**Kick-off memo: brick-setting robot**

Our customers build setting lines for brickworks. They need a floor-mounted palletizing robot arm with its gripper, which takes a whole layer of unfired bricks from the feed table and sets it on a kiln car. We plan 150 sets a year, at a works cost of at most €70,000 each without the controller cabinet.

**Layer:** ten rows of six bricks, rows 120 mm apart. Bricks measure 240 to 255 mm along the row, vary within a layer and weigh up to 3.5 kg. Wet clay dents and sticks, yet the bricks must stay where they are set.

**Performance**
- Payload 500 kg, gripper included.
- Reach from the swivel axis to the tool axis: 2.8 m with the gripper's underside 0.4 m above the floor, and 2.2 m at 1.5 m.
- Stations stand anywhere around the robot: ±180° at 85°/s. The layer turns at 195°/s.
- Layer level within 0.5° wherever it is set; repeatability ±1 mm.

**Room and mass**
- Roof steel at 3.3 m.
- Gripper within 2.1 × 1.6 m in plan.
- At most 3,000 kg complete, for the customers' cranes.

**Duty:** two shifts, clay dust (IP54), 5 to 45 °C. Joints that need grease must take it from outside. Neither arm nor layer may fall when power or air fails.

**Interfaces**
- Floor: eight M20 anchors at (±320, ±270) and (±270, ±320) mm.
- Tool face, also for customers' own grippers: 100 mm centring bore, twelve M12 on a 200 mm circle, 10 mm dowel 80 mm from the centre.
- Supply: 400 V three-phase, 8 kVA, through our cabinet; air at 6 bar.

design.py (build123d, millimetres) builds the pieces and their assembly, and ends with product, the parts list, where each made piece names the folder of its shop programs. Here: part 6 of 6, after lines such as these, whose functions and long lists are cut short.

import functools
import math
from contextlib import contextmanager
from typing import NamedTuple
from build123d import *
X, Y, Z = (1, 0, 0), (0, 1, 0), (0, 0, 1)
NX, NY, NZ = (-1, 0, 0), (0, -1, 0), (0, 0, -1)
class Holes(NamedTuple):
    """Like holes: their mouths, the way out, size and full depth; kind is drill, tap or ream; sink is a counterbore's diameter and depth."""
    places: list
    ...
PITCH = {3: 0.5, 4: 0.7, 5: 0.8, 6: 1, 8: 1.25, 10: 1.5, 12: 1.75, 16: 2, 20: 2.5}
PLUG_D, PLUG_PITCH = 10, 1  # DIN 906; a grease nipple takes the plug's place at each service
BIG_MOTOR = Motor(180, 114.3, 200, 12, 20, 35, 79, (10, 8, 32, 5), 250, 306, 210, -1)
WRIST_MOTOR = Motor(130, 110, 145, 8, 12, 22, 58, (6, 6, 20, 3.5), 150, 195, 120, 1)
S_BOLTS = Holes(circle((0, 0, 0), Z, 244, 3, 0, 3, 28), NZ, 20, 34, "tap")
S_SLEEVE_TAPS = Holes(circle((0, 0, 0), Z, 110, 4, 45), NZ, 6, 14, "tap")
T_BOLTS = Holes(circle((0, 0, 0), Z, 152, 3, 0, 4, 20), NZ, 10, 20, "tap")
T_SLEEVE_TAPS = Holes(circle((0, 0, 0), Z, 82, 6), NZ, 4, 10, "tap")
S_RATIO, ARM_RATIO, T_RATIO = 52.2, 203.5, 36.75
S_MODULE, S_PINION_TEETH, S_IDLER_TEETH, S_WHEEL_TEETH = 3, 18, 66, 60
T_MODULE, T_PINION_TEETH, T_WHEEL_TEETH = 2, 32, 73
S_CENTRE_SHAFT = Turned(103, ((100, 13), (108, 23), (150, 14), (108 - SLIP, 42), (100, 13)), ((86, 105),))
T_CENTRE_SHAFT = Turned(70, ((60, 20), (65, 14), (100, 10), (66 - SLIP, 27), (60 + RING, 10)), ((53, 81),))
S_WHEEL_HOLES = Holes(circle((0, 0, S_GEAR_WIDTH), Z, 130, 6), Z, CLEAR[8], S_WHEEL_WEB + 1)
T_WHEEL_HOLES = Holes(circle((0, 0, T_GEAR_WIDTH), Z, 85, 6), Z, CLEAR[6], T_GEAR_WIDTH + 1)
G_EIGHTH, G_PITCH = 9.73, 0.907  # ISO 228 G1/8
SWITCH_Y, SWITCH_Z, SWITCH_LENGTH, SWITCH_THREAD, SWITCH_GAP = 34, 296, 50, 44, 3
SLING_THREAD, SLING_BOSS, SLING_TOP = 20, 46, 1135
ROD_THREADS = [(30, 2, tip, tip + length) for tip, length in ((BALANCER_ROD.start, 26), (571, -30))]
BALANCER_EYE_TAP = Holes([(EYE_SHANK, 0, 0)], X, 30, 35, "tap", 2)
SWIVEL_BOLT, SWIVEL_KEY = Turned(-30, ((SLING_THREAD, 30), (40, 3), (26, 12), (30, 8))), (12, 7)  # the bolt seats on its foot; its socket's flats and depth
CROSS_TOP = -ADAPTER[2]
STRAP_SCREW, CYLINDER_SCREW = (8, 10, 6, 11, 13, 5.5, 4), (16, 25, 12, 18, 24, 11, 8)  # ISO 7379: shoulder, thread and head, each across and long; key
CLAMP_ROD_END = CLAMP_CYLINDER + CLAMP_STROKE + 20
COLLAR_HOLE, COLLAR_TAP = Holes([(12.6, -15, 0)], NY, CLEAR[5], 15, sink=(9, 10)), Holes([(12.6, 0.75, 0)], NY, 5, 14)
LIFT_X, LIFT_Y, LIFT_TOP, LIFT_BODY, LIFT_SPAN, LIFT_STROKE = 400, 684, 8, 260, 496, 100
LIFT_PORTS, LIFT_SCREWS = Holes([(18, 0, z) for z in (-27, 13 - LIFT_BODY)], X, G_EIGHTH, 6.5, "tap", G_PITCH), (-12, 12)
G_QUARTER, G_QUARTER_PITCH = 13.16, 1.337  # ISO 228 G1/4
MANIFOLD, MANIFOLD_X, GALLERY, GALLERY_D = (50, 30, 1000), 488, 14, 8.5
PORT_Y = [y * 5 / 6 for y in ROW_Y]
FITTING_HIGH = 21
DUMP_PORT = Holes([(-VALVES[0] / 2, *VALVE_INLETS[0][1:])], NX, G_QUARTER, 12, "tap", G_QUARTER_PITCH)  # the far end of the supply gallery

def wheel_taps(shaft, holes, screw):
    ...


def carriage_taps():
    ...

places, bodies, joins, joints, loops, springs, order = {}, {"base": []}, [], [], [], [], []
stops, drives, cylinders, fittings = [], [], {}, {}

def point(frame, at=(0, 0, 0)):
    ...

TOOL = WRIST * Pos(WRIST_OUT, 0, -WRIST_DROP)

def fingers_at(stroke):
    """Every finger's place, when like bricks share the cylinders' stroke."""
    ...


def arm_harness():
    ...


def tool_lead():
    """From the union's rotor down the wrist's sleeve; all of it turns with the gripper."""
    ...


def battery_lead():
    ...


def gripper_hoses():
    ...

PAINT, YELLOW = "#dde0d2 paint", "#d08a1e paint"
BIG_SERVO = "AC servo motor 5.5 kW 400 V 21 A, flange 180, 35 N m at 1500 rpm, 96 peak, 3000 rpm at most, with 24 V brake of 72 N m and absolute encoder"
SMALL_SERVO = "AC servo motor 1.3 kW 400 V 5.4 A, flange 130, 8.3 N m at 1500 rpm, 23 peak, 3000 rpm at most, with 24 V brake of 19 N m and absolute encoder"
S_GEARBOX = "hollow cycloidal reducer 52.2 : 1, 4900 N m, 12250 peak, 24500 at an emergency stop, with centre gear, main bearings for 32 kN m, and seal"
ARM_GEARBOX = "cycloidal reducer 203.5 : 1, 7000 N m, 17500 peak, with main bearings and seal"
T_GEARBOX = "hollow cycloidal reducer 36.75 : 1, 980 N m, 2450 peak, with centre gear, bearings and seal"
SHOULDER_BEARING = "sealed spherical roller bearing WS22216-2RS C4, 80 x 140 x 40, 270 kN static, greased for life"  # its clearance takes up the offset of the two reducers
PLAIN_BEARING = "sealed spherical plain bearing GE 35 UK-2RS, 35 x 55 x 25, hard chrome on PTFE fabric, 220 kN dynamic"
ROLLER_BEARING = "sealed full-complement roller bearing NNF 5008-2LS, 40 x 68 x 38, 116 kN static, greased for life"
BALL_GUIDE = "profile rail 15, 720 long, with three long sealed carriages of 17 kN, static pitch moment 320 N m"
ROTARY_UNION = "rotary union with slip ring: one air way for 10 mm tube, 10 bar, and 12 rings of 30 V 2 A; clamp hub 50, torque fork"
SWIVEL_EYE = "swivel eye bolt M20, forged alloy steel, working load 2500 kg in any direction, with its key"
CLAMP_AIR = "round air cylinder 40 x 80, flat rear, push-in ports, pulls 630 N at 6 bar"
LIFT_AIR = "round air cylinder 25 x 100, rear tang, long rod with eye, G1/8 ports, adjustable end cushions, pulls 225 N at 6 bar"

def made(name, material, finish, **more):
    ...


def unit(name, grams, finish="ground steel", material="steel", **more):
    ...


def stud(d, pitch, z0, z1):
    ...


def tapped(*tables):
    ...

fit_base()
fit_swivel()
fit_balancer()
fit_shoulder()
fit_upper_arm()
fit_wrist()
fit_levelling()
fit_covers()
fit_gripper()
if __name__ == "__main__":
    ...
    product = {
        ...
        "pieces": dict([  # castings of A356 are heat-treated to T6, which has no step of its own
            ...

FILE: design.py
            made("Turret", "ductile iron", PAINT),
            made("Lower arm", "ductile iron", PAINT),
            made("Crank", "ductile iron", PAINT),
            made("Rear link", "ductile iron", PAINT),
            made("Elbow casing", "ductile iron", PAINT),
            made("Forearm", "ductile iron", PAINT),
            made("Triangle", "ductile iron", PAINT),
            made("Wrist housing", "aluminium A356", PAINT),
            made("Rod eye", "cast steel", PAINT),
            made("Upright tube", "structural steel S355", PAINT),
            made("Top tube", "structural steel S355", PAINT),
            made("Rod flange", "structural steel S355", PAINT),
            made("Balancer drum", "structural steel S355", PAINT),
            made("Balancer head", "structural steel S355", PAINT),
            made("Balancer lid", "structural steel S355", PAINT),
            made("Trunnion pad", "structural steel S355", PAINT),
            made("Link cap", "aluminium 6061-T6", PAINT),
            made("Fork cap", "aluminium 6061-T6", PAINT),
            made("Wrist cap", "aluminium 6061-T6", PAINT),
            made("Elbow cap", "aluminium 6061-T6", PAINT),
            made("Elbow ring", "aluminium 6061-T6", PAINT),
            made("Triangle cap", "aluminium 6061-T6", PAINT),
            made("Trunnion", "alloy steel 42CrMo4", PAINT),
            made("End plate", "alloy steel 42CrMo4", PAINT),
            made("Link pin", "alloy steel 42CrMo4", "ground steel"),
            made("Stub", "alloy steel 42CrMo4", "ground steel"),
            made("Elbow shaft", "alloy steel 42CrMo4", "ground steel"),
            made("Rod pin", "alloy steel 42CrMo4", "ground steel"),
            made("Idler pin", "alloy steel 42CrMo4", "ground steel"),
            made("Balancer pin", "alloy steel 42CrMo4", "ground steel"),
            made("Centring ring", "steel C45", "steel"),
            made("Link spacer", "steel C45", "steel"),
            made("Rod cup spacer", "steel C45", "steel"),
            made("Rod cone spacer", "steel C45", "steel"),
            made("Rod seal sleeve", "steel C45", "steel"),
            made("Hub cup spacer", "steel C45", "steel"),
            made("Hub cone spacer", "steel C45", "steel"),
            made("Hub plate", "steel C45", "steel"),
            made("Elbow spacer", "steel C45", "steel"),
            made("Idler spacer", "steel C45", "steel"),
            made("Dog pin", "alloy steel 42CrMo4", "steel"),
            made("Swivel dog", "structural steel S355", PAINT),
            made("Stop block", "structural steel S355", PAINT),
            made("Rod guide", "steel C45", PAINT),
            made("Crank journal", "steel C45", "steel"),
            made("Swivel sleeve", "steel C45", "steel"),
            made("Sleeve bush", "acetal (POM)", "white plastic"),
            made("Wrist sleeve", "steel C45", "steel"),
            made("Tool flange", "steel C45", "steel"),
            made("Spring seat", "steel C45", "steel"),
            made("Swivel wheel", "case-hardening steel 16MnCr5", "steel"),
            made("Swivel idler", "case-hardening steel 16MnCr5", "steel"),
            made("Swivel pinion", "case-hardening steel 16MnCr5", "steel"),
            made("Wrist wheel", "case-hardening steel 16MnCr5", "steel"),
            made("Wrist pinion", "case-hardening steel 16MnCr5", "steel"),
            made("Balancer rod", "alloy steel 42CrMo4", "chrome", threads=[stud(*thread) for thread in ROD_THREADS]),
            made("Balancer eye", "steel C45", PAINT, threads=tapped(BALANCER_EYE_TAP)),
            made("Outer spring", "spring steel", "blackened steel"),
            made("Middle spring", "spring steel", "blackened steel"),
            made("Inner spring", "spring steel", "blackened steel"),
            made("Arm cover", "mild steel S235", PAINT),
            made("Wrist cover", "mild steel S235", PAINT),
            made("Battery cover", "mild steel S235", PAINT),
            made("Connector plate", "mild steel S235", PAINT),
            made("Side cover", "mild steel S235", PAINT),
            made("Balancer cover", "mild steel S235", PAINT),
            made("Zero plate", "mild steel S235", PAINT),
            made("Base cover", "mild steel S235", "zinc steel"),
            made("Cable saddle", "mild steel S235", "zinc steel"),
            made("Union stay", "mild steel S235", "zinc steel"),

            made("Arm gasket", "rubber NBR", "black rubber"),
            made("Battery gasket", "rubber NBR", "black rubber"),
            made("Connector gasket", "rubber NBR", "black rubber"),
            made("Finger pad", "rubber NR", "black rubber"),
            made("Bracket post", "mild steel S235", YELLOW),
            made("Bracket foot", "mild steel S235", YELLOW),
            made("Bracket gusset", "mild steel S235", YELLOW),
            made("Bracket cap", "mild steel S235", YELLOW),
            made("Battery board", "FR4", "#1f6b3a plastic"),
            made("Adapter plate", "aluminium 7075-T6", "aluminium"),
            made("Cross beam", "aluminium 6061-T6", "aluminium"),
            made("Depth beam", "aluminium 6061-T6", "#34363a paint"),
            made("Brace", "aluminium 6063-T6", "aluminium"),
            made("Brace plate", "aluminium 6061-T6", "aluminium"),
            made("Valve shelf", "aluminium 6061-T6", "aluminium"),
            made("Rail", "aluminium 6063-T6", "aluminium"),
            made("End beam", "aluminium 6063-T6", "aluminium"),
            made("Manifold", "aluminium 6063-T6", "aluminium"),
            made("Stripper bar", "aluminium 6063-T6", "aluminium"),
            made("Stripper slat", "aluminium 6063-T6", "aluminium"),
            made("Centre block", "aluminium 6061-T6", "aluminium"),
            made("Hanger plate", "aluminium 6061-T6", "aluminium"),
            made("Hanger spacer", "aluminium 6061-T6", "aluminium"),
            made("Finger bracket", "aluminium A356", "aluminium"),
            made("Finger", "structural steel S355", "zinc steel"),
            made("Stop strap", "mild steel S235", "zinc steel"),
            made("Drag strap", "mild steel S235", "zinc steel"),
            made("Tie rod", "aluminium 6061-T6", "aluminium"),
            ("Motor stator", unit(BIG_SERVO, 19500, "black paint")),
            ("Motor rotor", unit(BIG_SERVO, 8000, threads=tapped(Holes([(0, 0, -BIG_MOTOR.reach)], NZ, 8, 20)))),
            ("Motor brake", unit(BIG_SERVO, 3500)),
            ("Motor encoder", unit(BIG_SERVO, 800, "black paint", "aluminium")),
            ("Wrist motor stator", unit(SMALL_SERVO, 6000, "black paint")),
            ("Wrist motor rotor", unit(SMALL_SERVO, 2300, threads=tapped(Holes([(0, 0, -WRIST_MOTOR.reach)], NZ, 8, 20)))),
            ("Wrist motor brake", unit(SMALL_SERVO, 1200)),
            ("Wrist motor encoder", unit(SMALL_SERVO, 400, "black paint", "aluminium")),
            ("Swivel reducer case", unit(S_GEARBOX, 37000, PAINT)),
            ("Swivel reducer carrier", unit(S_GEARBOX, 62000, threads=tapped(S_BOLTS, S_SLEEVE_TAPS))),
            ("Swivel reducer gear train", unit(S_GEARBOX, 26000)),
            ("Arm reducer case", unit(ARM_GEARBOX, 25000, PAINT)),
            ("Arm reducer carrier", unit(ARM_GEARBOX, 40000)),
            ("Arm reducer gear train", unit(ARM_GEARBOX, 19000)),
            ("Wrist reducer case", unit(T_GEARBOX, 8000, PAINT)),
            ("Wrist reducer carrier", unit(T_GEARBOX, 8000, threads=tapped(T_BOLTS, T_SLEEVE_TAPS))),
            ("Wrist reducer gear train", unit(T_GEARBOX, 3500)),
            ("Swivel reducer centre gear", unit(S_GEARBOX, 3800, threads=tapped(wheel_taps(S_CENTRE_SHAFT, S_WHEEL_HOLES, 8)))),
            ("Wrist reducer centre gear", unit(T_GEARBOX, 650, threads=tapped(wheel_taps(T_CENTRE_SHAFT, T_WHEEL_HOLES, 6)))),
            ("Arm reducer input gear", unit(ARM_GEARBOX, 700)),
            ("Bearing 30208 cup", unit("taper roller bearing 30208, 40 x 80 x 19.75", 139)),
            ("Bearing 30208 cone", unit("taper roller bearing 30208, 40 x 80 x 19.75", 281)),
            ("Bearing 33208 cup", unit("taper roller bearing 33208, 40 x 80 x 32, 132 kN static", 240)),
            ("Bearing 33208 cone", unit("taper roller bearing 33208, 40 x 80 x 32, 132 kN static", 490)),
            ("Bearing 30211 cup", unit("taper roller bearing 30211, 55 x 100 x 22.75", 230)),
            ("Bearing 30211 cone", unit("taper roller bearing 30211, 55 x 100 x 22.75", 470)),
            ("Bearing 32013 cup", unit("taper roller bearing 32013, 65 x 100 x 23", 190)),
            ("Bearing 32013 cone", unit("taper roller bearing 32013, 65 x 100 x 23", 440)),
            ("Bearing 32015 cup", unit("taper roller bearing 32015, 75 x 115 x 25", 280)),
            ("Bearing 32015 cone", unit("taper roller bearing 32015, 75 x 115 x 25", 630)),
            ("Bearing 6205 outer ring", unit("deep groove ball bearing 6205, 25 x 52 x 15", 85)),
            ("Bearing 6205 inner ring", unit("deep groove ball bearing 6205, 25 x 52 x 15", 45)),
            ("Bearing 6210 outer ring", unit("deep groove ball bearing 6210-2RS, 50 x 90 x 20", 300)),
            ("Bearing 6210 inner ring", unit("deep groove ball bearing 6210-2RS, 50 x 90 x 20", 165)),
            ("Bearing 61812 outer ring", unit("deep groove ball bearing 61812, 60 x 78 x 10", 65)),
            ("Bearing 61812 inner ring", unit("deep groove ball bearing 61812, 60 x 78 x 10", 40)),
            ("Bearing 22216 outer ring", unit(SHOULDER_BEARING, 950)),
            ("Bearing 22216 inner ring", unit(SHOULDER_BEARING, 1450)),
            ("Bearing GE35 outer ring", unit(PLAIN_BEARING, 115)),
            ("Bearing GE35 inner ring", unit(PLAIN_BEARING, 115)),
            ("Bearing NNF5008 outer ring", unit(ROLLER_BEARING, 380)),
            ("Bearing NNF5008 inner ring", unit(ROLLER_BEARING, 180)),
            ("Bearing 61820 outer ring", unit("deep groove ball bearing 61820, 100 x 125 x 13", 190)),
            ("Bearing 61820 inner ring", unit("deep groove ball bearing 61820, 100 x 125 x 13", 120)),
            ("Swivel reducer bearing outer ring", unit(S_GEARBOX, 190)),
            ("Swivel reducer bearing inner ring", unit(S_GEARBOX, 120)),
            ("Wrist reducer bearing outer ring", unit(T_GEARBOX, 130)),
            ("Wrist reducer bearing inner ring", unit(T_GEARBOX, 80)),
            ("Seal 80x125x13", unit("rotary shaft seal 80 x 125 x 13, type A, nbr", 150, "black rubber", "rubber")),
            ("Seal 80x100x10", unit("rotary shaft seal 80 x 100 x 10, type A, nbr", 62, "black rubber", "rubber")),
            ("Seal 70x90x10", unit("rotary shaft seal 70 x 90 x 10, type A, fkm", 55, "black rubber", "rubber")),
            ("Seal 60x80x8", unit("rotary shaft seal 60 x 80 x 8, type A, nbr", 39, "black rubber", "rubber")),
            ("Seal 90x115x12", unit("rotary shaft seal 90 x 115 x 12, type A, nbr", 100, "black rubber", "rubber")),
            ("Seal 72x95x10", unit("rotary shaft seal 72 x 95 x 10, type A, nbr", 63, "black rubber", "rubber")),
            ("Seal 65x85x10", unit("rotary shaft seal 65 x 85 x 10, type A, fkm", 52, "black rubber", "rubber")),
            ("Seal 60x75x8", unit("rotary shaft seal 60 x 75 x 8, type A, nbr", 29, "black rubber", "rubber")),
            ("Seal 50x72x8", unit("rotary shaft seal 50 x 72 x 8, type A, fkm", 37, "black rubber", "rubber")),
            ("Seal 50x65x8", unit("rotary shaft seal 50 x 65 x 8, type A, nbr", 24, "black rubber", "rubber")),
            ("O-ring 114x3", {"bought": "ORING 114x3"}),
            ("O-ring 110x3", {"bought": "ORING 110x3"}),
            ("Key 10x8", unit("parallel key DIN 6885 A 10 x 8 x 32", 19)),
            ("Key 6x6", unit("parallel key DIN 6885 A 6 x 6 x 20", 5)),
            ("Dowel 10x28", {"bought": "ISO2338 10x28"}),
            ("Dowel 16x40", {"bought": "ISO2338 16x40"}),
            ("Rod bush", unit("wrapped bush 40 x 44 x 40, PTFE lined", 80, "bronze", "bronze")),
            ("Rod wiper", unit("rod wiper seal 40 x 50 x 7, metal case, nbr", 16, "black rubber", "rubber")),
            ("Damping bush", unit("flanged polyurethane bush 16 x 20 x 8, 90 Shore A", 3, "black rubber", "TPU")),
            ("Pivot plug", unit("taper screw plug DIN906 M10x1, steel, hexagon socket 5", 4, "zinc steel", threads=[stud(PLUG_D, PLUG_PITCH, 0, -8)])),
            ("Grease plug", unit("screw plug DIN 908 G1/8 with seal", 7, "zinc steel", threads=[stud(G_EIGHTH, G_PITCH, 0, -8)])),
            ("Gallery plug", unit("screw plug DIN 908 G1/8 with seal", 7, "zinc steel", threads=[stud(G_EIGHTH, G_PITCH, 0, -8)])),
            ("Buffer", unit("polyurethane stop buffer 50 x 20, 92 Shore A, one stud M10", 95, "black rubber", "TPU", threads=[stud(10, 1.5, 0, -28)])),
            ("Short buffer", unit("polyurethane stop pad 70 x 70 x 35 on a steel back plate, natural, 95 Shore A, 95 kN, 0.4 kJ, two sunk holes for M8", 380, "#e2dcc0 rubber", "TPU")),
            ("Large buffer", unit("polyurethane stop buffer 100 x 70 with bonded striker plate, 92 Shore A, 95 kN, 1.5 kJ, one stud M12", 1300, "black rubber", "TPU", threads=[stud(12, 1.75, 0, -24)])),
            ("Top rod pad", unit("self-adhesive foam half shell 60 x 130 x 205, one side cut flat", 26, "white foam", "foam")),
            ("Upright rod pad", unit("self-adhesive foam half shell 60 x 84 x 180", 10, "#2f7fc1 foam", "foam")),
            ("Rod nut", unit("hexagon nut DIN 934 M30x2, class 10", 220, "blackened steel", threads=tapped(Holes([(0, 0, 0)], NZ, 30, 24, pitch=2)))),
            ("Eye bolt", unit(SWIVEL_EYE, 190, YELLOW, threads=[stud(SLING_THREAD, PITCH[SLING_THREAD], 0, SWIVEL_BOLT.start)])),
            ("Eye ring", unit(SWIVEL_EYE, 390, YELLOW)),
            ("Panel socket", unit("heavy-duty panel connector, size 16 B, modular crimp inserts, 500 V, contacts to 40 A", 240, "grey paint", "aluminium")),
            ("Air inlet", unit("push-in bulkhead union for 10 mm tube, M20x1, 10 bar", 45, "nickel", "brass", threads=[stud(20, 1, 0, -12)])),
            ("Rotary union stator", unit(ROTARY_UNION, 650, "black paint", "aluminium")),
            ("Rotary union rotor", unit(ROTARY_UNION, 600)),
            ("Standoff", unit("hexagon standoff M3 x 10, male and female", 2, "brass", "brass", threads=[stud(3, 0.5, 0, -4), *tapped(Holes([(0, 0, 10)], Z, 3, 6))])),
            ("Battery pack", unit("lithium battery pack 3.6 V 8 Ah in a case, with leads", 90, "black plastic", "ABS")),
            ("Swivel switch", unit("inductive proximity switch M12x1, 24 V, senses at 6 mm, with lead", 35, "nickel", "brass", threads=[stud(12, 1, 0, -SWITCH_THREAD)])),
            ("Switch nut", unit("lock nut M12x1, 17 across flats", 4, "nickel", "brass", threads=tapped(Holes([(0, 0, 0)], NZ, 12, 4, pitch=1)))),
            ("Shim 40x48", unit("bearing shim ring 40 x 48 x 0.5, from a set of 0.1 to 1.2", 2, "steel")),
            ("Shim 65x73", unit("bearing shim ring 65 x 73 x 0.5, from a set of 0.1 to 1.2", 3, "steel")),
            ("Shim 70x80", unit("bearing shim ring 70 x 80 x 0.5, from a set of 0.1 to 1.2", 5, "steel")),
            ("Shim 90x100", unit("bearing shim ring 90 x 100 x 0.5, from a set of 0.1 to 1.2", 6, "steel")),
            ("Shim 105x115", unit("bearing shim ring 105 x 115 x 0.5, from a set of 0.1 to 1.2", 7, "steel")),
            ("Thick washer", unit("washer DIN 6340 13 x 35 x 5, hardened", 32, "blackened steel")),
            ("Washer M6", {"bought": "ISO7089 M6"}),
            ("Washer M20", {"bought": "ISO7089 M20"}),
            ("Strap spacer", unit("spacer sleeve 6.4 x 12 x 6", 4, "zinc steel")),
            ("Set screw", {"bought": "ISO4026 M12x40"}),
            ("Guide rail", unit(BALL_GUIDE, 1040)),
            ("Carriage", unit(BALL_GUIDE, 180, "blackened steel", threads=tapped(carriage_taps()))),
            ("Clamp cylinder", unit(CLAMP_AIR, 480, "aluminium", "aluminium", threads=tapped(Holes([(0, 0, 0)], NZ, CYLINDER_SCREW[2], 21)))),
            ("Clamp piston", unit(CLAMP_AIR, 240, "chrome", threads=[stud(10, 1.5, CLAMP_ROD_END, CLAMP_ROD_END + 18)])),
            ("Lift cylinder", unit(LIFT_AIR, 300, "aluminium", "aluminium", threads=tapped(LIFT_PORTS))),
            ("Lift piston", unit(LIFT_AIR, 280, "chrome")),
            ("Shaft collar", unit("clamping shaft collar 16 x 34, double wide", 150, "blackened steel", threads=tapped(COLLAR_TAP))),
            ("Shoulder screw", unit("shoulder screw 8 x 10, M6, ISO 7379, 12.9", 11, "blackened steel", threads=[stud(6, 1, 0, -STRAP_SCREW[3])])),
            ("Cylinder screw", unit("shoulder screw 16 x 25, M12, ISO 7379, 12.9", 88, "blackened steel", threads=[stud(12, 1.75, 0, -CYLINDER_SCREW[3])])),
            ("Hose fitting", unit("push-in pneumatic fitting G1/8, 8 mm tube, straight, 10 bar", 14, "nickel", "brass", threads=[stud(G_EIGHTH, G_PITCH, 0, -6)])),
            ("Flow control", unit("one-way flow control valve G1/8, meter-out, push-in for 8 mm tube, 10 bar", 22, "nickel", "brass", threads=[stud(G_EIGHTH, G_PITCH, 0, -6)])),
            ("Dump valve", unit("lockable exhaust ball valve G1/4 with silencer, 10 bar", 150, "nickel", "brass", threads=[stud(G_QUARTER, G_QUARTER_PITCH, 0, -10)])),
            ("Valve terminal", unit("valve terminal, three 5/2 valves with two coils each, 24 V 2 W, pressure switch, push-in ports, second supply port G1/4", 1250, "aluminium", "aluminium", threads=tapped(DUMP_PORT))),
            ("Regulator", unit("air regulator with filter and check valve, 0.5 to 8 bar, push-in ports", 350, "black plastic", "aluminium")),
            ("Distributor", unit("twin push-in T distributor for 8 mm tube, 10 bar", 90, "aluminium", "aluminium")),
            ("Nut M8", {"bought": "ISO4032 M8"}),
            ("Nut M10", {"bought": "ISO4032 M10"}),
            *[(name, {"bought": "ISO4762 " + name.split()[1]}) for name in places if name.startswith("Screw")],
        ]),
        "bodies": bodies,
        "joins": joins,
        "joints": joints,
        "loops": loops,
        "stops": stops,
        "couples": [
            {"follows": "S wheel", "drive": "swivel", "ratio": S_RATIO, "between": ["Swivel reducer centre gear-1", "Swivel reducer gear train-1"], "unit": True},
            {"follows": "S idler", "drive": "S wheel", "ratio": -S_WHEEL_TEETH / S_IDLER_TEETH, "between": ["Swivel idler-1", "Swivel wheel-1"]},
            {"follows": "S rotor", "drive": "S idler", "ratio": -S_IDLER_TEETH / S_PINION_TEETH, "between": ["Swivel pinion-1", "Swivel idler-1"]},
            {"follows": "L rotor", "drive": "lower arm", "ratio": ARM_RATIO, "between": ["Arm reducer input gear-1", "Arm reducer gear train-1"], "unit": True},
            {"follows": "U rotor", "drive": "upper arm", "ratio": ARM_RATIO, "between": ["Arm reducer input gear-2", "Arm reducer gear train-2"], "unit": True},
            {"follows": "T wheel", "drive": "flange", "ratio": T_RATIO, "between": ["Wrist reducer centre gear-1", "Wrist reducer gear train-1"], "unit": True},
            {"follows": "T rotor", "drive": "T wheel", "ratio": -T_WHEEL_TEETH / T_PINION_TEETH, "between": ["Wrist pinion-1", "Wrist wheel-1"]},
        ],
        "springs": springs,
        # With 500 kg the parallelograms leave at most 5760 N m to the upper arm's drive, and 11000 to the lower arm, of which the
        # balancer leaves 4300 to its drive: 25 of the motor's 35 N m when it lifts. Ratings are motor x ratio x 0.85, or the reducer's where that is less.
        # The swivel's brake puts 12500 N m on its reducer at an emergency stop, half of what that bears.
        "drives": [
            {"joint": "swivel", "by": ["Motor stator-1", "Motor rotor-1"], "rated": 4900, "peak": 12250, "speed": 85, "brake": True},
            {"joint": "lower arm", "by": ["Motor stator-2", "Motor rotor-2"], "rated": 6000, "peak": 16500, "speed": 85, "brake": True},
            {"joint": "upper arm", "by": ["Motor stator-3", "Motor rotor-3"], "rated": 6000, "peak": 16500, "speed": 85, "brake": True},
            {"joint": "flange", "by": ["Wrist motor stator-1", "Wrist motor rotor-1"], "rated": 590, "peak": 1630, "speed": 195, "brake": True},
            *drives,
        ],
        "tools": [{"on": "Tool flange-1", "at": point(TOOL), "payload_kg": 500}],  # the rating includes the gripper
        # Supply, all from the controller's cabinet (8 kVA) through the base's two sockets:
        #   400 V three-phase from four servo amplifiers: 21 A (52 peak) to each of the S, L and U motors by wires of 6 mm2, in a closed sleeve through the swivel
        #   24 V, 1 A to each spring-applied brake, from the safety board through the same plugs; the stop button cuts amplifiers and brakes;
        #   24 V from the same board to the two switches that the table's cam covers, the first 49 degrees before either hard stop. From there the board
        #     holds the swivel to a speed from which its brake (34 degrees from full speed and reach) stops it short, and cuts it if it is faster;
        #   5 V, 0.2 A and a data pair in one screened cable between each amplifier and its encoder; 3.6 V, 0.1 mA in another from the battery board keeps the count;
        #   24 V, 0.4 A from the I/O board to the six valve coils, and its input for the pressure switch, by screened cables through the wrist's rotary union.
        # Air: 6 bar at the base, set to 4 on the gripper. The regulator's check valve keeps the grip when it fails; the dump valve empties the cylinders for work on the gripper.
        # Fuses and breakers are in the cabinet; the battery's fuse is on its board.
        "harnesses": [arm_harness(), tool_lead(), battery_lead(), *gripper_hoses()],
        "order": order,
        "show": [
            {"move": {"lower arm": 42, "upper arm": -38, "stripper": LIFT_STROKE - 10}, "seconds": 1.2},
            {"move": {**fingers_at(69), "stripper": LIFT_STROKE}, "seconds": 0.6},
            {"move": {"swivel": -80, "flange": 160, "lower arm": 20, "upper arm": -8}, "seconds": 1.7},
            {"move": {"swivel": -90, "flange": 180, "lower arm": 50, "upper arm": -40}, "seconds": 0.9},
            {"move": fingers_at(0), "seconds": 0.6},
            {"move": {"swivel": 0, "flange": 0, "lower arm": 0, "upper arm": 0, "stripper": 0}, "seconds": 1.8},
        ],
        "stands": False,  # eight M20 anchors hold it, inside a fence whose gate is in the stop circuit; both belong to the site
        "mounted": ["Base-1"],
        "spec": {
            "grams": 2_600_000,
            "volts": 400,
            "mates": [["Tool flange-1", "PCD 200"], ["Manifold-1", "G1/8"]],
            "flows": [{"of": "air", "bar": 6, "bore": 5, **{end: point(TOOL, (MANIFOLD_X + GALLERY, y, CROSS_TOP + MANIFOLD[1] + FITTING_HIGH - 3)) for end, y in (("in", 0), ("out", PORT_Y[0]))}}],
        },
    }
